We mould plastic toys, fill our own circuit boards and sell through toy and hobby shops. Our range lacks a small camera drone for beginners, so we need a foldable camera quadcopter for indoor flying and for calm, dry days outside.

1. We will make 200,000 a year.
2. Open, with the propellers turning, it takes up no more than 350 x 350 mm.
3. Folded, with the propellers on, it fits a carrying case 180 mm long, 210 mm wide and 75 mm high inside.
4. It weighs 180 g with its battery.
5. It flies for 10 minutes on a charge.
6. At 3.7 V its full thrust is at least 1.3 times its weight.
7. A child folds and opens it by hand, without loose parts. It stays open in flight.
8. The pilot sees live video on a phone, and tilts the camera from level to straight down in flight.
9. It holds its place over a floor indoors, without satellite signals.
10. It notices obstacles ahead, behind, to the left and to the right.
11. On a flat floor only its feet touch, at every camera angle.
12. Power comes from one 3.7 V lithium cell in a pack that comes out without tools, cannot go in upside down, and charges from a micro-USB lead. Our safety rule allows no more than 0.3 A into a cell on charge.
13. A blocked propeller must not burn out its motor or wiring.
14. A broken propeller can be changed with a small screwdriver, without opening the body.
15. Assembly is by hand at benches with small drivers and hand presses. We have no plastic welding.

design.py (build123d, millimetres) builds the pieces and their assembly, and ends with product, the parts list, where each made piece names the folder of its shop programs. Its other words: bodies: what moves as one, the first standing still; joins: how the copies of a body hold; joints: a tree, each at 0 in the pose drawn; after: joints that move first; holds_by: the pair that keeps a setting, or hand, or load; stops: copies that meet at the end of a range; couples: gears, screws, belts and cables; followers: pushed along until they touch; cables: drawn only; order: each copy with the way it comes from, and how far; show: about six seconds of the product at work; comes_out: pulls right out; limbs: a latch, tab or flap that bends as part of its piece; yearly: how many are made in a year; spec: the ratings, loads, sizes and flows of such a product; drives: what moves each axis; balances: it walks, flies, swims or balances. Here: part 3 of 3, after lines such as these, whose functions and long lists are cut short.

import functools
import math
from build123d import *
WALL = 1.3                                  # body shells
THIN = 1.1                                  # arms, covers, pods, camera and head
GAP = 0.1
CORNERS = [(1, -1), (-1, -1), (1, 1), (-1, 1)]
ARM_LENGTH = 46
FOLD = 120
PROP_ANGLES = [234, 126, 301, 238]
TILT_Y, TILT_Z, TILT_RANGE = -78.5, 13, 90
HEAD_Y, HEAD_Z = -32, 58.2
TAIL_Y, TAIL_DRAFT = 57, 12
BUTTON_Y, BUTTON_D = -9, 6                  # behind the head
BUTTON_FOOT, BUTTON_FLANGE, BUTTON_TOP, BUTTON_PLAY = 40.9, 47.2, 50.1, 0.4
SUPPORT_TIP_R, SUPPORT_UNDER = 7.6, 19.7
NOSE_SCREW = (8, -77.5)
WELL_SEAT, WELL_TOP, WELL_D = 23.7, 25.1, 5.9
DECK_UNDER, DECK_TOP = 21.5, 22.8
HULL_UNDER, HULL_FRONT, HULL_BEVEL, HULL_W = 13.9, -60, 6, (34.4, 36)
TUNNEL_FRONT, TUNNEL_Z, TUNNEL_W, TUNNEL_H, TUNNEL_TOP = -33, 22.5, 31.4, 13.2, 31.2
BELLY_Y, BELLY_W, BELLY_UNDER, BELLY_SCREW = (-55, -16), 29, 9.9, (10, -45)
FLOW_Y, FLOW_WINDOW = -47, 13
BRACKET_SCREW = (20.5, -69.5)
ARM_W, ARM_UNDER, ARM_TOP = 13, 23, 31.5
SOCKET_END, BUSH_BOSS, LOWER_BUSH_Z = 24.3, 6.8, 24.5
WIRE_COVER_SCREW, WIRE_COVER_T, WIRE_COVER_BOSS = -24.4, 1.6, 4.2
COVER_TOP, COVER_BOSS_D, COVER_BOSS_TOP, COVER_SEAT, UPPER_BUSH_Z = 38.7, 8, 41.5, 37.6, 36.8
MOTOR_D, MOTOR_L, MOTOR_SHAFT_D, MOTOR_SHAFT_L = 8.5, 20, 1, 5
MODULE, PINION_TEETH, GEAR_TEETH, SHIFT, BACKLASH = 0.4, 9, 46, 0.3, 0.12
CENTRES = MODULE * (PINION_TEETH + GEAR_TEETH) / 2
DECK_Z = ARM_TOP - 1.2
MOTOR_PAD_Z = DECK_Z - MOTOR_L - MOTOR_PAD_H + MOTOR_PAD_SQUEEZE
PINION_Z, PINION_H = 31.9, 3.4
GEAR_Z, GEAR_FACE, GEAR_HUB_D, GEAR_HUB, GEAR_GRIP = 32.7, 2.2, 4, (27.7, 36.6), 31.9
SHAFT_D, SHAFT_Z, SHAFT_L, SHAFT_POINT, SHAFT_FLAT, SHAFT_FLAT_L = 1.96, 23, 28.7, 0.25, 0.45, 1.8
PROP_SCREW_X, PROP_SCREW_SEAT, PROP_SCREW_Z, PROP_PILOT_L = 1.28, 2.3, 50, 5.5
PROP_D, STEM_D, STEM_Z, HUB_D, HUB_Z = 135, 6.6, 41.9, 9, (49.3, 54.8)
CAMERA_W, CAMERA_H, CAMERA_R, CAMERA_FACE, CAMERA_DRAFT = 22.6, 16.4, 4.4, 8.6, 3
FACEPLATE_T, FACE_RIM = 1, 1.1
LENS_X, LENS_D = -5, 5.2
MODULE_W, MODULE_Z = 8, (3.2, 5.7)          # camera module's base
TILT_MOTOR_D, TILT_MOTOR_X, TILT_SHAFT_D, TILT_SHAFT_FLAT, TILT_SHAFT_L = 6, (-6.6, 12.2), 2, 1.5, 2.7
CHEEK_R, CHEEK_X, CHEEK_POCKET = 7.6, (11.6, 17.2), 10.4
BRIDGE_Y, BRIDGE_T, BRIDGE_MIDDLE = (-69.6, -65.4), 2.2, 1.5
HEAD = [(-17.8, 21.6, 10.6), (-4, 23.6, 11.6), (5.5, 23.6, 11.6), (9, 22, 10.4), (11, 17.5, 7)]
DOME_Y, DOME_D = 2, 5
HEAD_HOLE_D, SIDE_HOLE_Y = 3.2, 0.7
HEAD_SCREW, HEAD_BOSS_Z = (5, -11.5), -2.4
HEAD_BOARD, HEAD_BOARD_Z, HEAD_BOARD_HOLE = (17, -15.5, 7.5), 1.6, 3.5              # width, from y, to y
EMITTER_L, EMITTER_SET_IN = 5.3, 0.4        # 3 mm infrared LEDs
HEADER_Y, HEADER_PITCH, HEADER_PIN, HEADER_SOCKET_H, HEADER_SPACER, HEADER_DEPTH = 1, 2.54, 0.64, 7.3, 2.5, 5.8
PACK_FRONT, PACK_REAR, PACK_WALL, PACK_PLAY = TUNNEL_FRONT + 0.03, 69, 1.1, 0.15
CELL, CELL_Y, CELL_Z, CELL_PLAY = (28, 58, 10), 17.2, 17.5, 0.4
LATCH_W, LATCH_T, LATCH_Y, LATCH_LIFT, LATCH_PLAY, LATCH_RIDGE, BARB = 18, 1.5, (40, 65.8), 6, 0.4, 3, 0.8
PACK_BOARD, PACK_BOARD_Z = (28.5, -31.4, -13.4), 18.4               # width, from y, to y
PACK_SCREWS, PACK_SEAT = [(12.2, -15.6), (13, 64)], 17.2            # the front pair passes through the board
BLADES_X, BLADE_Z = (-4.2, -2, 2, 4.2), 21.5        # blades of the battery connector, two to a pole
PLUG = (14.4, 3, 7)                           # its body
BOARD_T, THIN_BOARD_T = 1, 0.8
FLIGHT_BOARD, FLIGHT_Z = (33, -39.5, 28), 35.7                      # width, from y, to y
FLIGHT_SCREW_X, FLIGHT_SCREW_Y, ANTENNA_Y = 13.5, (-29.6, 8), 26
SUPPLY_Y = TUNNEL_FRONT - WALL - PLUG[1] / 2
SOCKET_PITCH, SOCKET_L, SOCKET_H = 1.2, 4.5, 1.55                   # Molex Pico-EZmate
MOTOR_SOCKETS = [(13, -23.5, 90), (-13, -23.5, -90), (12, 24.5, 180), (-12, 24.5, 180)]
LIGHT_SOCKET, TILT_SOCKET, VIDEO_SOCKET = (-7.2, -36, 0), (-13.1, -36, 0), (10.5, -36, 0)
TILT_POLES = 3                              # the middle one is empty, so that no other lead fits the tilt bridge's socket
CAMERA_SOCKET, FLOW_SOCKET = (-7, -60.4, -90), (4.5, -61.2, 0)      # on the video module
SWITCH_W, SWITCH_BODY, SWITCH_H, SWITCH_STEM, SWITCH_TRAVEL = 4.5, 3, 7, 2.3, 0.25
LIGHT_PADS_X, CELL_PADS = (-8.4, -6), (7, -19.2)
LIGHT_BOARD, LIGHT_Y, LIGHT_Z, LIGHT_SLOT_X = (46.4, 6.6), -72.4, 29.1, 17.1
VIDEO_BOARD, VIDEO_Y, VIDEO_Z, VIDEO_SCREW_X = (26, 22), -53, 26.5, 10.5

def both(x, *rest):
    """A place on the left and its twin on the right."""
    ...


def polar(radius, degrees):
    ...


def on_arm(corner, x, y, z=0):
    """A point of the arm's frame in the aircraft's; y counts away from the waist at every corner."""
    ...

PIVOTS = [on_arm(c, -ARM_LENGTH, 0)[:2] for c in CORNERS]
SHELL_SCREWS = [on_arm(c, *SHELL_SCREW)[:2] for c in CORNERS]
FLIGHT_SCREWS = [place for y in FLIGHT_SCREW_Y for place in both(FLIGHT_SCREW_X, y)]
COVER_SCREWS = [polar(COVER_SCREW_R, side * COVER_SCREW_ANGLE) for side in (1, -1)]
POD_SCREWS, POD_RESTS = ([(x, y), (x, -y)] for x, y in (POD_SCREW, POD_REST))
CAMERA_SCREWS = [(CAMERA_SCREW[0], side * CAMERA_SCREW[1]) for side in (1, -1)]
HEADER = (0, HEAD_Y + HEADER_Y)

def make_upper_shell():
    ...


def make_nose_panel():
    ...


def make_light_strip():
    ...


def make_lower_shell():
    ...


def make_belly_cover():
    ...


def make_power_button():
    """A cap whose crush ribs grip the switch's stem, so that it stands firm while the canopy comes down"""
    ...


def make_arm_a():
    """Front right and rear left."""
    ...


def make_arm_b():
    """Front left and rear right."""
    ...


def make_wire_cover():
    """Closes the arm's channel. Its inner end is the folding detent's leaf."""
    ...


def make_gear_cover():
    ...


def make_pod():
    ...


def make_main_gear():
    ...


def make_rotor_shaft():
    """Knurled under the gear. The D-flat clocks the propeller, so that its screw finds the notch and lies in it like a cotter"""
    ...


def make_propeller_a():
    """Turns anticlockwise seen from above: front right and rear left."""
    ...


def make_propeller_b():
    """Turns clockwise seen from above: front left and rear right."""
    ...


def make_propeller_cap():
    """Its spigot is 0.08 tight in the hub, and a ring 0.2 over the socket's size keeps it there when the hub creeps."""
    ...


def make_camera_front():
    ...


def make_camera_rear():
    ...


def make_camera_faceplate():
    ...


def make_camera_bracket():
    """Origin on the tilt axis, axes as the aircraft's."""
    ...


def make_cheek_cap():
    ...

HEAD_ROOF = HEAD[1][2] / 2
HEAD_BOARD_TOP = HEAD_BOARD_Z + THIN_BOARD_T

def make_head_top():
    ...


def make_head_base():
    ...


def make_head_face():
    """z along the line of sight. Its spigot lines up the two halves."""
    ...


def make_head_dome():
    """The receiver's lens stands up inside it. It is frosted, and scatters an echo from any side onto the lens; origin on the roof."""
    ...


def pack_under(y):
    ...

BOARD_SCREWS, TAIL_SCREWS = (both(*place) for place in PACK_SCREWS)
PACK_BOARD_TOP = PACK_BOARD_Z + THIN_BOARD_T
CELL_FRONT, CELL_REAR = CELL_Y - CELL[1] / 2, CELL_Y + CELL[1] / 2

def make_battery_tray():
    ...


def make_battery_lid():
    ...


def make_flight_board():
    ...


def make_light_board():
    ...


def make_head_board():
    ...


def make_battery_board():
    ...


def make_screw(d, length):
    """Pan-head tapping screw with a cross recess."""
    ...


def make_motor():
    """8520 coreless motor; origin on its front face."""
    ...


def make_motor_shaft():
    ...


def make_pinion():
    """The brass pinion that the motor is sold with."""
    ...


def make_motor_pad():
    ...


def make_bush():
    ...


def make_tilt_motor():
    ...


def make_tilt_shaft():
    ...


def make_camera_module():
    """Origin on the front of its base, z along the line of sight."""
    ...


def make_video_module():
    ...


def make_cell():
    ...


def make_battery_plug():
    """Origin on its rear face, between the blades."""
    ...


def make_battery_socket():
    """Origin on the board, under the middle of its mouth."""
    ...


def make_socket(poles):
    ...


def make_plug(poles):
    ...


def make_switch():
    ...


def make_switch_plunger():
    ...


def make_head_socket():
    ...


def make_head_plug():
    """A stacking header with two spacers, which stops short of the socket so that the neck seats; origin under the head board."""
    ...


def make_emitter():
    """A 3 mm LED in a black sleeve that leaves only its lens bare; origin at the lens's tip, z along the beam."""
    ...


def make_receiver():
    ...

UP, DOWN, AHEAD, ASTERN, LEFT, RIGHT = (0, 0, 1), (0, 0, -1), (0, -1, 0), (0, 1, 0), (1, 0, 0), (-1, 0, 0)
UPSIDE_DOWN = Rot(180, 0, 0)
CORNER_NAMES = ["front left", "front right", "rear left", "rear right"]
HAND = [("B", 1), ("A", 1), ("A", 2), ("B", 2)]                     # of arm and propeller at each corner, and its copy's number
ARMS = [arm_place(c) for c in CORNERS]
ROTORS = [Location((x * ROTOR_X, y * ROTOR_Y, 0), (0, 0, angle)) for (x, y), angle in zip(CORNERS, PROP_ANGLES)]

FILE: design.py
TILT = Pos(0, TILT_Y, TILT_Z)
CAMERA = TILT * Rot(90, 0, 0)
HEAD_PLACE = Pos(0, HEAD_Y, HEAD_Z)
FLIGHT_TOP = FLIGHT_Z + BOARD_T
FLOW_Z = BELLY_UNDER + THIN + 2
SMALL_SOCKETS = [*MOTOR_SOCKETS, LIGHT_SOCKET]
MODULE_SOCKETS = [CAMERA_SOCKET, FLOW_SOCKET]
WIDE_SOCKETS = [VIDEO_SOCKET, *MODULE_SOCKETS]
PLUGGED = [(size, n + 1) for size, count in (("Small", len(SMALL_SOCKETS)), ("Tilt", 1), ("Wide", len(WIDE_SOCKETS))) for n in range(count)]
# the tip of each emitter, and the way that it shines: front, rear, left, right
SIDE_EMITTER_X = HEAD[1][1] / 2 + 0.25 - EMITTER_SET_IN
EMITTERS = [((0, HEAD[0][0] - 1.5 + EMITTER_SET_IN), AHEAD), ((0, HEAD[-1][0] - EMITTER_SET_IN), ASTERN),
            *zip(both(SIDE_EMITTER_X, SIDE_HOLE_Y), (LEFT, RIGHT))]


def on_board(socket):
    return Location((*socket[:2], VIDEO_Z + BOARD_T if socket in MODULE_SOCKETS else FLIGHT_TOP), (0, 0, socket[2]))


def from_above(places, z, on=Location()):
    return [on * Pos(x, y, z) for x, y in places]


def from_below(places, z, on=Location()):
    return [on * Pos(x, y, z) * UPSIDE_DOWN for x, y in places]


PROPELLER_SCREWS = [rotor * Location((PROP_SCREW_X, x * y * PROP_SCREW_SEAT, PROP_SCREW_Z), (-90 * x * y, 0, 0))
                    for rotor, (x, y) in zip(ROTORS, CORNERS)]
SMALL_SCREWS = {
    **{f"propeller {k}": [place] for k, place in enumerate(PROPELLER_SCREWS)},
    **{f"cover {k}": from_above(COVER_SCREWS, COVER_SEAT, arm) for k, arm in enumerate(ARMS)},
    **{f"pod {k}": from_below(POD_SCREWS, ARM_UNDER, arm) for k, arm in enumerate(ARMS)},
    "camera": from_below(CAMERA_SCREWS, -1.5, CAMERA),
    "head": from_below(both(*HEAD_SCREW), HEAD_BOSS_Z - 1.2, HEAD_PLACE),
    "battery": from_below(BOARD_SCREWS + TAIL_SCREWS, PACK_SEAT),
    "flight board": from_above(FLIGHT_SCREWS, FLIGHT_TOP),
    "video": from_above(both(VIDEO_SCREW_X, VIDEO_Y), VIDEO_Z + BOARD_T),
    "belly": from_below(both(*BELLY_SCREW), HULL_UNDER - THIN)}
BIG_SCREWS = {
    **{f"leaf {k}": from_below([(WIRE_COVER_SCREW, 0)], ARM_UNDER, arm) for k, arm in enumerate(ARMS)},
    "shell": from_below(SHELL_SCREWS, WELL_SEAT),
    "nose": from_below(both(*NOSE_SCREW), WELL_SEAT),
    "bracket": from_below(both(*BRACKET_SCREW), DECK_UNDER - BRIDGE_T)}
PIVOT_SCREWS = {"pivots": from_below(PIVOTS, SUPPORT_UNDER + WALL)}


def screws(where):
    """The names of the screws at that place."""
    kinds = {"Small screw": SMALL_SCREWS, "Shell screw": BIG_SCREWS, "Pivot screw": PIVOT_SCREWS}
    name, table = next((name, table) for name, table in kinds.items() if where in table)
    keys = [key for key, places in table.items() for _ in places]
    return [f"{name}-{n + 1}" for n, key in enumerate(keys) if key == where]


if __name__ == "__main__":
    arm_a, arm_b, wire_cover, gear_cover, pod = make_arm_a(), make_arm_b(), make_wire_cover(), make_gear_cover(), make_pod()
    motor, motor_shaft, pinion, motor_pad = make_motor(), make_motor_shaft(), make_pinion(), make_motor_pad()
    main_gear, rotor_shaft, bush = make_main_gear(), make_rotor_shaft(), make_bush()
    propeller_a, propeller_b, propeller_cap, cheek_cap = make_propeller_a(), make_propeller_b(), make_propeller_cap(), make_cheek_cap()
    small_socket, small_plug, wide_socket, wide_plug = make_socket(2), make_plug(2), make_socket(4), make_plug(4)
    small_screw, shell_screw, pivot_screw = make_screw(1.4, 5), make_screw(1.7, 6), make_screw(1.7, 10)
    camera_module, emitter = make_camera_module(), make_emitter()
    assembly = Compound(children=[
        Location() * make_lower_shell(),  # Lower shell-1
        Location() * make_upper_shell(),  # Upper shell-1
        Location() * make_nose_panel(),  # Nose panel-1
        Location() * make_light_strip(),  # Light strip-1
        Location() * make_belly_cover(),  # Belly cover-1
        Pos(0, BUTTON_Y, 0) * make_power_button(),  # Power button-1
        *[ARMS[k] * arm_a for k in (1, 2)],  # Arm A
        *[ARMS[k] * arm_b for k in (0, 3)],  # Arm B
        *[arm * wire_cover for arm in ARMS],  # Wire cover
        *[arm * gear_cover for arm in ARMS],  # Gear cover
        *[arm * pod for arm in ARMS],  # Pod
        *[arm * Pos(-CENTRES, 0, DECK_Z) * motor for arm in ARMS],  # Motor
        *[arm * Pos(-CENTRES, 0, DECK_Z) * motor_shaft for arm in ARMS],  # Motor shaft
        *[arm * Pos(-CENTRES, 0, PINION_Z) * pinion for arm in ARMS],  # Pinion
        *[arm * Pos(-CENTRES, 0, MOTOR_PAD_Z) * motor_pad for arm in ARMS],  # Motor pad
        *[arm * Rot(0, 0, 180 / GEAR_TEETH) * main_gear for arm in ARMS],  # Main gear
        *[arm * Pos(0, 0, z) * bush for z in (LOWER_BUSH_Z, UPPER_BUSH_Z) for arm in ARMS],  # Bush
        *[rotor * Pos(0, 0, SHAFT_Z) * rotor_shaft for rotor in ROTORS],  # Rotor shaft
        *[ROTORS[k] * propeller_a for k in (1, 2)],  # Propeller A
        *[ROTORS[k] * propeller_b for k in (0, 3)],  # Propeller B
        *[rotor * Pos(0, 0, HUB_Z[1]) * propeller_cap for rotor in ROTORS],  # Propeller cap
        TILT * make_camera_bracket(),  # Camera bracket-1
        *[TILT * Rot(0, side * 90, 0) * Pos(0, 0, CHEEK_X[1]) * cheek_cap for side in (1, -1)],  # Cheek cap

        CAMERA * make_camera_front(),  # Camera front-1
        CAMERA * make_camera_rear(),  # Camera rear-1
        CAMERA * Pos(0, 0, CAMERA_FACE - FACEPLATE_T - 0.2) * make_camera_faceplate(),  # Camera faceplate-1
        CAMERA * Pos(LENS_X, 0, MODULE_Z[1]) * camera_module,  # Camera module-1
        Pos(0, FLOW_Y, FLOW_Z) * UPSIDE_DOWN * camera_module,  # Flow camera-1
        TILT * make_tilt_motor(),  # Tilt motor-1
        TILT * make_tilt_shaft(),  # Tilt shaft-1
        HEAD_PLACE * make_head_base(),  # Head base-1
        HEAD_PLACE * make_head_top(),  # Head top-1
        HEAD_PLACE * Pos(0, HEAD[0][0], 0) * Rot(90, 0, 0) * make_head_face(),  # Head face-1
        HEAD_PLACE * Pos(0, DOME_Y, HEAD_ROOF) * make_head_dome(),  # Head dome-1
        HEAD_PLACE * Pos(0, 0, HEAD_BOARD_Z) * make_head_board(),  # Head board-1
        HEAD_PLACE * Pos(0, DOME_Y, HEAD_BOARD_TOP) * make_receiver(),  # Receiver-1
        *[HEAD_PLACE * Plane(tip, z_dir=way).location * emitter for tip, way in EMITTERS],  # Emitter
        HEAD_PLACE * Pos(0, HEADER_Y, HEAD_BOARD_Z) * make_head_plug(),  # Head plug-1
        Pos(*HEADER, FLIGHT_TOP) * make_head_socket(),  # Head socket-1
        Pos(0, 0, FLIGHT_Z) * make_flight_board(),  # Flight board-1
        Location((0, LIGHT_Y, LIGHT_Z), (90, 0, 0)) * make_light_board(),  # Light board-1
        Pos(0, VIDEO_Y, VIDEO_Z) * make_video_module(),  # Video module-1
        Pos(0, BUTTON_Y, FLIGHT_TOP) * make_switch(),  # Power switch-1
        Pos(0, BUTTON_Y, FLIGHT_TOP) * make_switch_plunger(),  # Switch plunger-1
        *[on_board(socket) * small_socket for socket in SMALL_SOCKETS],  # Small socket
        *[on_board(socket) * small_plug for socket in SMALL_SOCKETS],  # Small plug
        on_board(TILT_SOCKET) * make_socket(TILT_POLES),  # Tilt socket-1
        on_board(TILT_SOCKET) * make_plug(TILT_POLES),  # Tilt plug-1
        *[on_board(socket) * wide_socket for socket in WIDE_SOCKETS],  # Wide socket
        *[on_board(socket) * wide_plug for socket in WIDE_SOCKETS],  # Wide plug
        Pos(0, TUNNEL_FRONT - WALL, BLADE_Z) * make_battery_plug(),  # Battery plug-1
        Location() * make_battery_tray(),  # Battery tray-1
        Location() * make_battery_lid(),  # Battery lid-1
        Pos(0, CELL_Y, CELL_Z) * make_cell(),  # Cell-1
        Pos(0, 0, PACK_BOARD_Z) * make_battery_board(),  # Battery board-1
        Pos(0, PACK_BOARD[1], PACK_BOARD_TOP) * make_battery_socket(),  # Battery socket-1
        *[place * small_screw for places in SMALL_SCREWS.values() for place in places],  # Small screw
        *[place * shell_screw for places in BIG_SCREWS.values() for place in places],  # Shell screw
        *[place * pivot_screw for place in PIVOT_SCREWS["pivots"]],  # Pivot screw
    ])


# ---------------------------------------------------------------- the product

ORANGE, BLACK, GREY = "#f5761f plastic", "#1b1b1d plastic", "#3c3d40 plastic"
RATIO = GEAR_TEETH / PINION_TEETH
MOTOR_NAME = "coreless DC motor 8520 with 9-tooth brass pinion and 155 mm leads, 3.7 V, 50000 rpm, 2.6 A at full thrust"
TILT_MOTOR_NAME = "planetary gear motor 6 x 18.8 mm, 3 V, 136:1, 0.2 A"
SWITCH_NAME = "tactile switch PTS647, 4.5 x 4.5 x 7, 1.8 N"
FOLDED_PROP = 36                            # folded, the blades lie this far off the fore-and-aft line and clear each other
BATTERY_OUT = TAIL_Y - PACK_FRONT + 2


def made(name, material, finish, **more):
    return {name: {"folder": name.lower().replace(" ", "_"), "material": material, "finish": finish, **more}}


def bought(name, what, material, finish, grams):
    return {name: {"bought": what, "material": material, "finish": finish, "grams": grams}}


def put(copies, way=None, travel=25, **more):
    return {"put": [copies] if isinstance(copies, str) else copies, **({"from": way, "travel": travel} if way else {}), **more}


def group(name, *steps):
    return {"group": name, "steps": list(steps)}


def arm_copy(k):
    return "Arm {}-{}".format(*HAND[k])


def propeller_copy(k):
    return "Propeller {}-{}".format(*HAND[k])


def prop_turn(k, direction):
    """The least turn of a rotor joint that lays its blades in that direction, with the arm open."""
    x, y = CORNERS[k]
    return (x * y * (direction - PROP_ANGLES[k]) + 90) % 180 - 90


def stowed(k):
    """The turn of the rotor at which its arm can fold."""
    x, y = CORNERS[k]
    return prop_turn(k, 90 + x * FOLDED_PROP + x * y * FOLD)


def folded(angle):
    """All four arms folded so far, their blades kept parallel."""
    return {**{f"{name} fold": angle for name in CORNER_NAMES},
            **{f"{name} rotor": prop_turn(k, 90 + CORNERS[k][0] * FOLDED_PROP) + angle for k, name in enumerate(CORNER_NAMES)}}


def turned_aside(k):
    """The turn of the rotor that lets the other arm of its side fold past."""
    x, y = CORNERS[k]
    return prop_turn(k, -x * y * 10)


def corner_bodies(k):
    n, name = k + 1, CORNER_NAMES[k]
    return {f"{name} arm": [arm_copy(k), f"Wire cover-{n}", f"Gear cover-{n}", f"Pod-{n}", f"Motor-{n}", f"Motor pad-{n}",
                            f"Bush-{n}", f"Bush-{n + 4}", *screws(f"cover {k}"), *screws(f"pod {k}"), *screws(f"leaf {k}")],
            f"{name} rotor": [f"Rotor shaft-{n}", f"Main gear-{n}", propeller_copy(k), f"Propeller cap-{n}", *screws(f"propeller {k}")],
            f"{name} motor": [f"Motor shaft-{n}", f"Pinion-{n}"]}


def corner_joins(k):
    """The socket grips the motor and the pad presses it home with some 5 N; shoulders and the gear's hub shut the bushes in."""
    n = k + 1
    return [[f"Motor-{n}", arm_copy(k), "press"], [f"Bush-{n}", arm_copy(k), "press"], [f"Bush-{n + 4}", f"Gear cover-{n}", "press"],
            [f"Motor pad-{n}", f"Pod-{n}", "glue"], [f"Main gear-{n}", f"Rotor shaft-{n}", "press"],
            [f"Propeller cap-{n}", propeller_copy(k), "press"]]


def corner_joints(k):
    corner, name, other = CORNERS[k], CORNER_NAMES[k], (k + 2) % 4
    hand = corner[0] * corner[1]
    return [{"name": f"{name} fold", "type": "hinge", "on": "body", "moves": f"{name} arm", "at": on_arm(corner, -ARM_LENGTH, 0, ARM_UNDER),
             "axis": (0, 0, -hand), "range": [0, FOLD],
             "after": {f"{name} rotor": stowed(k), f"{CORNER_NAMES[other]} rotor": turned_aside(other)},
             "holds_by": [f"Wire cover-{k + 1}", "Lower shell-1"]},
            {"name": f"{name} rotor", "type": "hinge", "on": f"{name} arm", "moves": f"{name} rotor", "at": on_arm(corner, 0, 0, GEAR_Z),
             "axis": (0, 0, hand)},
            {"name": f"{name} motor", "type": "hinge", "on": f"{name} arm", "moves": f"{name} motor", "at": on_arm(corner, -CENTRES, 0, GEAR_Z),
             "axis": (0, 0, hand)}]


def arm_way(corner, x, y, z):
    return tuple(Vector(on_arm(corner, x, y, z)) - Vector(on_arm(corner, 0, 0)))


def detent(k):
    root = WIRE_COVER_SCREW - WIRE_COVER_BOSS / 2 - GAP
    corner = CORNERS[k]
    return {"name": f"{CORNER_NAMES[k]} detent", "of": f"Wire cover-{k + 1}", "box": [[-ARM_LENGTH, -ARM_W, DECK_UNDER], [root, ARM_W, ARM_TOP]],
            "at": on_arm(corner, root, 0, ARM_UNDER + WIRE_COVER_T / 2), "axis": arm_way(corner, 0, corner[0] * corner[1], 0), "range": [0, 3.9]}


def arm_steps(k):
    n = k + 1
    return group(f"arm {n}", put(arm_copy(k)), put(f"Bush-{n}", UP, 14), put([f"Motor-{n}", f"Motor shaft-{n}", f"Pinion-{n}"], DOWN, 18),
                 group(f"gear {n}", put(f"Main gear-{n}"), put(f"Rotor shaft-{n}", DOWN, 25)), put(f"@gear {n}", UP, 18),
                 group(f"cover {n}", put(f"Gear cover-{n}"), put(f"Bush-{n + 4}", DOWN, 8)), put(f"@cover {n}", UP, 20),
                 put(screws(f"cover {k}"), UP, 10), put(f"Wire cover-{n}", DOWN, 10), put(screws(f"leaf {k}"), DOWN, 10),
                 group(f"pod {n}", put(f"Pod-{n}"), put(f"Motor pad-{n}", UP, 25)), put(f"@pod {n}", DOWN, 18),
                 put(screws(f"pod {k}"), DOWN, 10))


def at_plug(socket, x=0):
    """A cable's point where it leaves a plug, heading out."""
    place = on_board(socket)
    return ["body", tuple((place * Pos(x, 0.4 - SOCKET_L / 2, SOCKET_H - 0.1)).position), (*polar(1, socket[2] - 90), 0)]


def motor_lead(k, lead):
    """One of a motor's two leads: plug, shoulder, round the pivot, along the arm, down behind the motor and up into its end cap."""
    corner, arm, side = CORNERS[k], f"{CORNER_NAMES[k]} arm", 2 * lead - 1
    rise, level, foot = 226 + 22 * lead, 26.8 + 0.8 * lead, DECK_Z - MOTOR_L
    x, y = polar(4.25, rise)
    # the lead comes to the pivot half way round its sweep, so it is as long open as folded, and hangs in a bight before that
    points = [("body", (-76, -3.4 - lead, 33.1), (1, 0, -0.3)),
              ("body", (-69, -2 - lead, 30.1), (1, 0.25, 0)),
              ("body", (-58, 1 - 2 * lead, 33), (1, -0.1, 0)),
              (arm, (x - ARM_LENGTH, y, 30.6), DOWN),
              (arm, (x - ARM_LENGTH, y, level + 2.4), DOWN),
              (arm, (x - ARM_LENGTH + 2.8, -4.25, level), (1, -0.1, 0)),
              (arm, (WIRE_COVER_SCREW, -3.4, level), (1, 0.15, 0)),
              (arm, (-18.9, -0.45 * side - 1.3, level), (1, 0.7, 0)),
              (arm, (-16.7, -0.45 * side, level - 2.6), DOWN),
              (arm, (-16.7, -0.45 * side, foot - 0.5), DOWN),
              (arm, (-14.3, -1.9 * side, foot - 3.2), (1, -0.6 * side, 0)),
              (arm, (-11.9, -3.3 * side, foot), UP)]
    colours = ("red", "blue") if HAND[k][0] == "A" else ("black", "white")      # red and white are plus, on pin 1
    return {"d": 0.7, "finish": f"{colours[lead]} plastic",
            "through": [at_plug(MOTOR_SOCKETS[k], side * corner[0] * corner[1] * SOCKET_PITCH / 2),
                        *[[body, on_arm(corner, *p), arm_way(corner, *way)] for body, p, way in points]]}


def through_cheek(x, z):
    """From the nose down through the right cheek into the hollow trunnion."""
    return [["body", (x, -66, 26), (0, -1, -0.25)], ["body", (x, -73.4, DECK_UNDER), (0, -0.5, -0.9)],
            ["body", (x, TILT_Y + 1.9, TILT_Z + z + 2.6), (0, -0.55, -0.85)], ["body", (x + 3.3, TILT_Y, TILT_Z + z), LEFT]]


FOUR_CORES = [("red", -1.5), ("white", -0.5), ("yellow", 0.5), ("black", 1.5)]      # colour, and place in pitches
VIDEO_TOP = VIDEO_Z + BOARD_T + 0.6
VIDEO_FRONT, VIDEO_REAR = VIDEO_Y - VIDEO_BOARD[1] / 2, VIDEO_Y + VIDEO_BOARD[1] / 2
FLIGHT_SOCKET_COPIES = [*[f"Small socket-{n + 1}" for n in range(len(SMALL_SOCKETS))], "Tilt socket-1", "Wide socket-1", "Head socket-1"]
MODULE_SOCKET_COPIES = ["Wide socket-2", "Wide socket-3"]
EMITTER_COPIES = [f"Emitter-{n + 1}" for n in range(len(EMITTERS))]

product = {
    "name": "Folding camera quadcopter",
    "yearly": 200000,
    "pieces": {
        **made("Upper shell", "ABS", ORANGE), **made("Nose panel", "ABS", ORANGE), **made("Power button", "ABS", ORANGE),
        **made("Light strip", "PC", "#f2f2f2 plastic"), **made("Lower shell", "ABS", BLACK), **made("Belly cover", "ABS", BLACK),
        **made("Arm A", "ABS", BLACK), **made("Arm B", "ABS", BLACK), **made("Wire cover", "acetal (POM)", BLACK, flexible=True),
        **made("Gear cover", "ABS", BLACK), **made("Pod", "ABS", BLACK),
        **made("Main gear", "acetal (POM)", "white plastic"), **made("Rotor shaft", "stainless steel 420", "stainless steel"),
        **made("Propeller A", "PP", GREY), **made("Propeller B", "PP", GREY), **made("Propeller cap", "ABS", "chrome"),
        **made("Camera bracket", "ABS", BLACK), **made("Cheek cap", "ABS", BLACK), **made("Camera front", "ABS", BLACK),
        **made("Camera rear", "ABS", BLACK), **made("Camera faceplate", "acrylic", "#2a2a2d plastic"),
        **made("Head base", "ABS", GREY), **made("Head top", "ABS", GREY), **made("Head face", "ABS", BLACK), **made("Head dome", "PC", BLACK),
        **made("Battery tray", "ABS", BLACK), **made("Battery lid", "ABS", BLACK),
        **made("Flight board", "FR4", "green"), **made("Light board", "FR4", "white"), **made("Head board", "FR4", "green"),
        **made("Battery board", "FR4", "green"),
        **bought("Motor", MOTOR_NAME, "steel", "nickel", 5.55), **bought("Motor shaft", MOTOR_NAME, "steel", "steel", 0.15),
        **bought("Pinion", MOTOR_NAME, "brass", "brass", 0.3),
        **bought("Motor pad", "self-adhesive silicone rubber bumper 4 x 3, 50 Shore A", "silicone", "black rubber", 0.04),
        **bought("Tilt motor", TILT_MOTOR_NAME, "steel", "nickel", 1.3), **bought("Tilt shaft", TILT_MOTOR_NAME, "steel", "steel", 0.1),
        **bought("Bush", "oiled sintered bronze bush 2 x 4 x 3", "sintered bronze", "bronze", 0.2),
        **bought("Camera module", "USB camera module 1080p, 8 x 8 mm, with four-core lead", "plastic", "#20203a plastic", 0.8),
        **bought("Flow camera", "optical-flow USB camera module, 8 x 8 mm, with four-core lead", "plastic", "#20203a plastic", 0.8),
        **bought("Video module", "Wi-Fi video module for two cameras, 3.7 V 0.8 W", "FR4", "#1d4f91 plastic", 3),
        **bought("Cell", "lithium-polymer pouch cell 102858, 3.7 V 1800 mAh, 15 C", "lithium polymer", "aluminium", 32),
        **bought("Battery plug", "two-pole blade battery plug, two blades a pole, 12 A a blade", "PA6", "black plastic", 0.75),
        **bought("Battery socket", "two-pole blade battery socket, two blades a pole, 12 A a blade", "PA6", "black plastic", 0.75),
        **bought("Power switch", SWITCH_NAME, "plastic", "steel", 0.12), **bought("Switch plunger", SWITCH_NAME, "plastic", "black plastic", 0.03),
        **bought("Emitter", "narrow-beam infrared LED 3 mm in a black sleeve, 1.3 V 0.03 W", "plastic", "#15151c plastic", 0.08),
        **bought("Receiver", "infrared receiver IRM-H638T, 38 kHz, 3 V", "plastic", "black plastic", 0.1),
        **bought("Head plug", "board connector plug, stacking pins 2 x 2, 2.54 mm pitch, 3 A", "PA6", "black plastic", 0.45),
        **bought("Head socket", "board connector socket 2 x 2, 2.54 mm pitch, 3 A", "PA6", "black plastic", 0.3),
        **bought("Small socket", "Pico-EZmate socket 78171-0002, 2 poles, 3 A", "PA6", "black plastic", 0.04),
        **bought("Small plug", "Pico-EZmate plug 78172-0002, 2 poles, 3 A", "PA6", "white plastic", 0.03),
        **bought("Tilt socket", "Pico-EZmate socket 78171-0003, 3 poles, 2 A", "PA6", "black plastic", 0.05),
        **bought("Tilt plug", "Pico-EZmate plug 78172-0003, 3 poles, 2 A", "PA6", "white plastic", 0.04),
        **bought("Wide socket", "Pico-EZmate socket 78171-0004, 4 poles, 2 A", "PA6", "black plastic", 0.06),
        **bought("Wide plug", "Pico-EZmate plug 78172-0004, 4 poles, 2 A", "PA6", "white plastic", 0.05),
        "Small screw": {"bought": "TAPPING 1.4x5", "finish": "blackened steel"},
        "Shell screw": {"bought": "TAPPING 1.7x6", "finish": "blackened steel"},
        "Pivot screw": {"bought": "TAPPING 1.7x10", "finish": "blackened steel"}},
    "bodies": {
        "body": ["Lower shell-1"],
        **{name: copies for k in range(4) for name, copies in corner_bodies(k).items()},
        "camera": ["Camera front-1", "Camera rear-1", "Camera faceplate-1", "Camera module-1", "Tilt motor-1", *screws("camera")],
        "battery": ["Battery tray-1", "Battery lid-1", "Cell-1", "Battery board-1", "Battery socket-1", *screws("battery")],
        "button": ["Power button-1", "Switch plunger-1"]},
    "joins": [
        *[join for k in range(4) for join in corner_joins(k)],
        *[[f"Cheek cap-{n}", "Camera bracket-1", "glue"] for n in (1, 2)],
        ["Tilt motor-1", "Camera front-1", "glue"], ["Camera module-1", "Camera front-1", "glue"], ["Camera faceplate-1", "Camera front-1", "glue"],
        ["Flow camera-1", "Belly cover-1", "glue"], ["Head face-1", "Head base-1", "glue"], ["Head dome-1", "Head top-1", "glue"],
        ["Battery plug-1", "Lower shell-1", "glue"], ["Power switch-1", "Flight board-1", "solder"],
        ["Power button-1", "Switch plunger-1", "press"],
        *[[socket, "Flight board-1", "solder"] for socket in FLIGHT_SOCKET_COPIES],
        *[[socket, "Video module-1", "solder"] for socket in MODULE_SOCKET_COPIES],
        *[[part, "Head board-1", "solder"] for part in ("Receiver-1", "Head plug-1", *EMITTER_COPIES)],
        # the head holds by the friction of its four contacts, and pulls straight out; the plugs hold by their own friction lock
        ["Head plug-1", "Head socket-1", "press"],
        *[[f"{size} plug-{n}", f"{size} socket-{n}", "press"] for size, n in PLUGGED],
        ["Cell-1", "Battery tray-1", "glue"], ["Battery socket-1", "Battery board-1", "solder"]],
    "joints": [
        *[joint for k in range(4) for joint in corner_joints(k)],
        {"name": "camera tilt", "type": "hinge", "on": "body", "moves": "camera", "at": (0, TILT_Y, TILT_Z), "axis": LEFT, "range": [0, TILT_RANGE]},
        {"name": "battery", "type": "slide", "on": "body", "moves": "battery", "at": (0, 0, TUNNEL_Z), "axis": ASTERN, "range": [0, BATTERY_OUT],
         "comes_out": True, "after": {"battery latch": LATCH_LIFT}, "holds_by": ["Battery tray-1", "Lower shell-1"]},
        {"name": "power key", "type": "slide", "on": "body", "moves": "button", "at": (0, BUTTON_Y, BUTTON_TOP), "axis": DOWN,
         "range": [0, SWITCH_TRAVEL], "holds_by": ["Switch plunger-1", "Power switch-1"]}],
    "stops": [
        *[{"joint": f"{CORNER_NAMES[k]} fold", "at": at, "between": [arm_copy(k), "Lower shell-1"]} for k in range(4) for at in (0, FOLD)],
        {"joint": "camera tilt", "at": 0, "between": ["Camera front-1", "Camera bracket-1"]},
        {"joint": "camera tilt", "at": TILT_RANGE, "between": ["Camera rear-1", "Camera bracket-1"]},
        {"joint": "battery", "at": 0, "between": ["Battery tray-1", "Lower shell-1"]},
        {"joint": "power key", "at": SWITCH_TRAVEL, "between": ["Switch plunger-1", "Power switch-1"]}],
    "limbs": [
        *[detent(k) for k in range(4)],
        {"name": "battery latch", "of": "Battery tray-1",
         "box": [[-LATCH_W / 2 - 0.5, LATCH_Y[0], BELLY_UNDER], [LATCH_W / 2 + 0.5, LATCH_Y[1] + 0.5, CELL_Z]],
         "at": (0, LATCH_Y[0], pack_under(LATCH_Y[0]) + LATCH_T / 2), "axis": LEFT, "range": [0, LATCH_LIFT]}],
    "followers": [{"joint": f"{name} detent", "between": [f"{name} detent", "Lower shell-1"], "toward": -1} for name in CORNER_NAMES],
    "couples": [{"follows": f"{name} motor", "drive": f"{name} rotor", "ratio": -RATIO, "between": [f"Pinion-{k + 1}", f"Main gear-{k + 1}"]}
                for k, name in enumerate(CORNER_NAMES)],
    "drives": [
        # Through 46:9 at 92%. Hover takes 5.3 mN m at 5850 rpm and 1.8 A; full throttle at 3.7 V gives 8 mN m, 7150 rpm and 1.5 times the weight.
        *[{"joint": f"{name} rotor", "by": [f"Motor-{k + 1}", f"Motor shaft-{k + 1}"], "rated": 0.0056, "peak": 0.008, "speed": 7150 * 6}
          for k, name in enumerate(CORNER_NAMES)],
        # the bridge pulses the gear motor down to this speed; its gearing holds the setting
        {"joint": "camera tilt", "by": ["Tilt motor-1", "Tilt shaft-1"], "rated": 0.005, "peak": 0.012, "speed": 60}],
    "balances": True,
    # Rails
    #   VBAT  3.0 to 4.2 V, 12 A at most: cell, protection board (15 A fuse, cut-off, thermistor, USB charger), blade socket and plug,
    #         four AWG 20 leads, one to a blade, flight board
    #   +3V0  0.15 A: regulator on the flight board, latched on by the power key; controller, sensors, shunt amplifiers, radio and head
    # Loads
    #   four rotor motors   2.9 A each from a full cell, low-side MOSFETs Q1 to Q4 with freewheel diodes; 3 A plugs J1 to J4;
    #                       two AWG 28 leads each through shoulder and arm. A blocked motor would draw 8.5 A, so each MOSFET stands on
    #                       a 10 milliohm shunt, which an amplifier (U7 to U10, 0.5 V an ampere) reads for the controller 1000 times
    #                       a second: it shortens the pulses to keep that motor to 3 A, and stops all four when one has stayed at the
    #                       limit under half throttle for 0.2 s. Two clockwise motors (red plus, blue minus) drive the A propellers,
    #                       and two anticlockwise ones (white plus, black minus) the B propellers; plus is on pin 1 of every plug
    #   nose lamps          40 mA from VBAT, MOSFET Q5; plug J5; two leads to the light board
    #   tilt motor          0.06 A (0.2 A stalled) from VBAT, bridge U6; three-pole plug J6; two leads through the right cheek and trunnion
    #   video module        0.25 A from the switched supply, with a serial line; plug J7;
    #                       the front camera (through the trunnion) and the flow camera plug into two sockets on its top
    #   obstacle head       40 mA from +3V0, with a serial line; its pin header plugs into socket J8
    # The handset's stop key and the power key turn the MOSFETs off; pulling the battery isolates. There are no brakes or encoders.
    "cables": [
        *[motor_lead(k, lead) for k in range(4) for lead in (0, 1)],
        *[{"d": 1.5, "finish": f"{colour} plastic",
           "through": [["body", (x, SUPPLY_Y, BLADE_Z + PLUG[2] / 2), UP], ["body", (x, SUPPLY_Y, FLIGHT_Z), UP]]}
          for colour, x in zip(("black", "black", "red", "red"), BLADES_X)],
        *[{"d": 1.5, "finish": f"{colour} plastic",
           "through": [["battery", (x, CELL_FRONT, TUNNEL_Z + 1.6), AHEAD], ["battery", (x, CELL_PADS[1], PACK_BOARD_TOP), DOWN]]}
          for colour, x in (("red", CELL_PADS[0]), ("black", -CELL_PADS[0]))],
        *[{"d": 0.6, "finish": f"{colour} plastic", "through": [at_plug(LIGHT_SOCKET, side * SOCKET_PITCH / 2),
                                                                ["body", (x, -58, 33.5), (0, -1, -0.35)], ["body", (x, LIGHT_Y, LIGHT_Z), AHEAD]]}
          for colour, side, x in zip(("red", "black"), (-1, 1), LIGHT_PADS_X)],
        *[{"d": 0.5, "finish": f"{colour} plastic",
           "through": [at_plug(TILT_SOCKET, side * SOCKET_PITCH), ["body", (x, -54, 31.5), (0, -1, -0.55)], *through_cheek(x, z),
                       ["camera", (TILT_MOTOR_X[0], TILT_Y, TILT_Z + z), LEFT]]}
          for colour, side, x, z in (("yellow", -1, -15.15, -0.9), ("green", 1, -14.6, -0.3))],
        {"d": 0.9, "finish": "black plastic",
         "through": [at_plug(CAMERA_SOCKET), ["body", (-13.4, VIDEO_FRONT + 1.2, VIDEO_TOP + 0.2), (-0.4, -1, -0.5)], *through_cheek(-13.7, 0.55),
                     ["camera", (-7.4, TILT_Y - MODULE_Z[0], TILT_Z + 0.55), AHEAD]]},
        # the flow camera's lead is laid forward before the module goes in, and turns round its front edge to the socket
        {"d": 0.9, "finish": "black plastic",
         "through": [at_plug(FLOW_SOCKET), ["body", (FLOW_SOCKET[0], VIDEO_FRONT - 3, VIDEO_Z - 0.3), DOWN],
                     ["body", (FLOW_SOCKET[0], VIDEO_FRONT, DECK_TOP + 0.7), ASTERN], ["body", (2, FLOW_Y - 8, DECK_TOP + 0.5), (-0.3, 1, -0.1)],
                     ["body", (0, FLOW_Y, FLOW_Z + MODULE_Z[1] - MODULE_Z[0]), DOWN]]},
        *[{"d": 0.6, "finish": f"{colour} plastic",
           "through": [at_plug(VIDEO_SOCKET, k * SOCKET_PITCH),
                       ["body", (VIDEO_SOCKET[0] + k * SOCKET_PITCH, VIDEO_REAR - 2.5, VIDEO_Z + BOARD_T), DOWN]]} for colour, k in FOUR_CORES],
        # quarter-wave wire antennas of the radio and of the video module; their free ends are taped down, and the tape is left out
        {"d": 0.6, "finish": "grey plastic",
         "through": [["body", (0, ANTENNA_Y, FLIGHT_TOP), (0, 1, 0.6)], ["body", (10, TAIL_Y - 4.5, TUNNEL_TOP + 0.3), (1, 0.6, 0)]]},
        {"d": 0.6, "finish": "grey plastic",
         "through": [["body", (VIDEO_BOARD[0] / 2 - 1, VIDEO_REAR - 3, VIDEO_TOP - 0.3), LEFT], ["body", (21, -18, DECK_TOP + 0.3), ASTERN]]}],
    # whatever has a lead, except the arms, goes in before the boards, and every plug is pushed home from above while the body is still open
    "order": [
        put("Lower shell-1"), put("Battery plug-1", UP), put("Light board-1", UP), put("Light strip-1", UP),
        put("Nose panel-1", UP), put(screws("nose"), DOWN, 15),
        group("camera", put("Camera bracket-1"), put(["Tilt motor-1", "Tilt shaft-1"], RIGHT, 35),
              group("camera front", put("Camera front-1"), put("Camera module-1", ASTERN, 12), put("Camera faceplate-1", AHEAD, 6)),
              put("@camera front", AHEAD, 15),
              put("Camera rear-1", path=[(0, 3.3, 0), (0, 10, -20)]), put(screws("camera"), ASTERN, 12), put("Cheek cap-1", LEFT, 6),
              put("Cheek cap-2", RIGHT, 6)),
        put("@camera", DOWN), put(screws("bracket"), DOWN, 20),
        group("belly", put("Belly cover-1"), put("Flow camera-1", UP, 10)), put("@belly", DOWN, 15), put(screws("belly"), DOWN, 12),
        group("video", put("Video module-1"), put(MODULE_SOCKET_COPIES, UP, 5)), put("@video", UP), put(screws("video"), UP, 10),
        group("flight board", put("Flight board-1"), put(["Power switch-1", "Switch plunger-1"], UP, 5), put(FLIGHT_SOCKET_COPIES, UP, 5),
              put("Power button-1", UP, 8)),
        put("@flight board", UP), put(screws("flight board"), UP, 10),
        *[step for k in range(4) for step in (arm_steps(k), put(f"@arm {k + 1}", UP, 35))],
        put([f"{size} plug-{n}" for size, n in PLUGGED], UP, 5),
        put("Upper shell-1", UP, 45), put(screws("pivots") + screws("shell"), DOWN, 15),
        group("head", put("Head base-1"),
              group("head board", put("Head board-1"), put("Receiver-1", UP, 6), put(["Head plug-1", *EMITTER_COPIES], DOWN, 6)),
              put("@head board", UP, 30), group("head top", put("Head top-1"), put("Head dome-1", UP, 6)),
              put("@head top", UP, 12), put(screws("head"), DOWN, 12), put("Head face-1", AHEAD, 8)),
        put("@head", UP),
        *[step for k in range(4) for step in (put(propeller_copy(k), UP, 15),
                                              put(screws(f"propeller {k}"), tuple(Plane(PROPELLER_SCREWS[k]).z_dir), 8),
                                              put(f"Propeller cap-{k + 1}", UP, 8))],
        group("battery", put("Battery tray-1"), group("battery board", put("Battery board-1"), put("Battery socket-1", UP, 8)),
              put("@battery board", UP, 15), put("Cell-1", UP, 15), put("Battery lid-1", UP, 15), put(screws("battery"), DOWN, 10)),
        put("@battery", ASTERN, BATTERY_OUT)],
    "show": [
        {"move": folded(0), "seconds": 0.4}, {"move": folded(FOLD), "seconds": 1.2}, {"move": folded(0), "seconds": 1.2},
        {"light": True, "seconds": 0.3},
        {"move": {**{f"{name} rotor": 1080 for name in CORNER_NAMES}, "camera tilt": TILT_RANGE}, "seconds": 1.6, "steady": True},
        {"move": {**{f"{name} rotor": 2160 for name in CORNER_NAMES}, "camera tilt": 0}, "seconds": 1.6, "steady": True}],
    "spec": {"grams": 180, "volts": 3.7, "run_hours": 0.17},
}
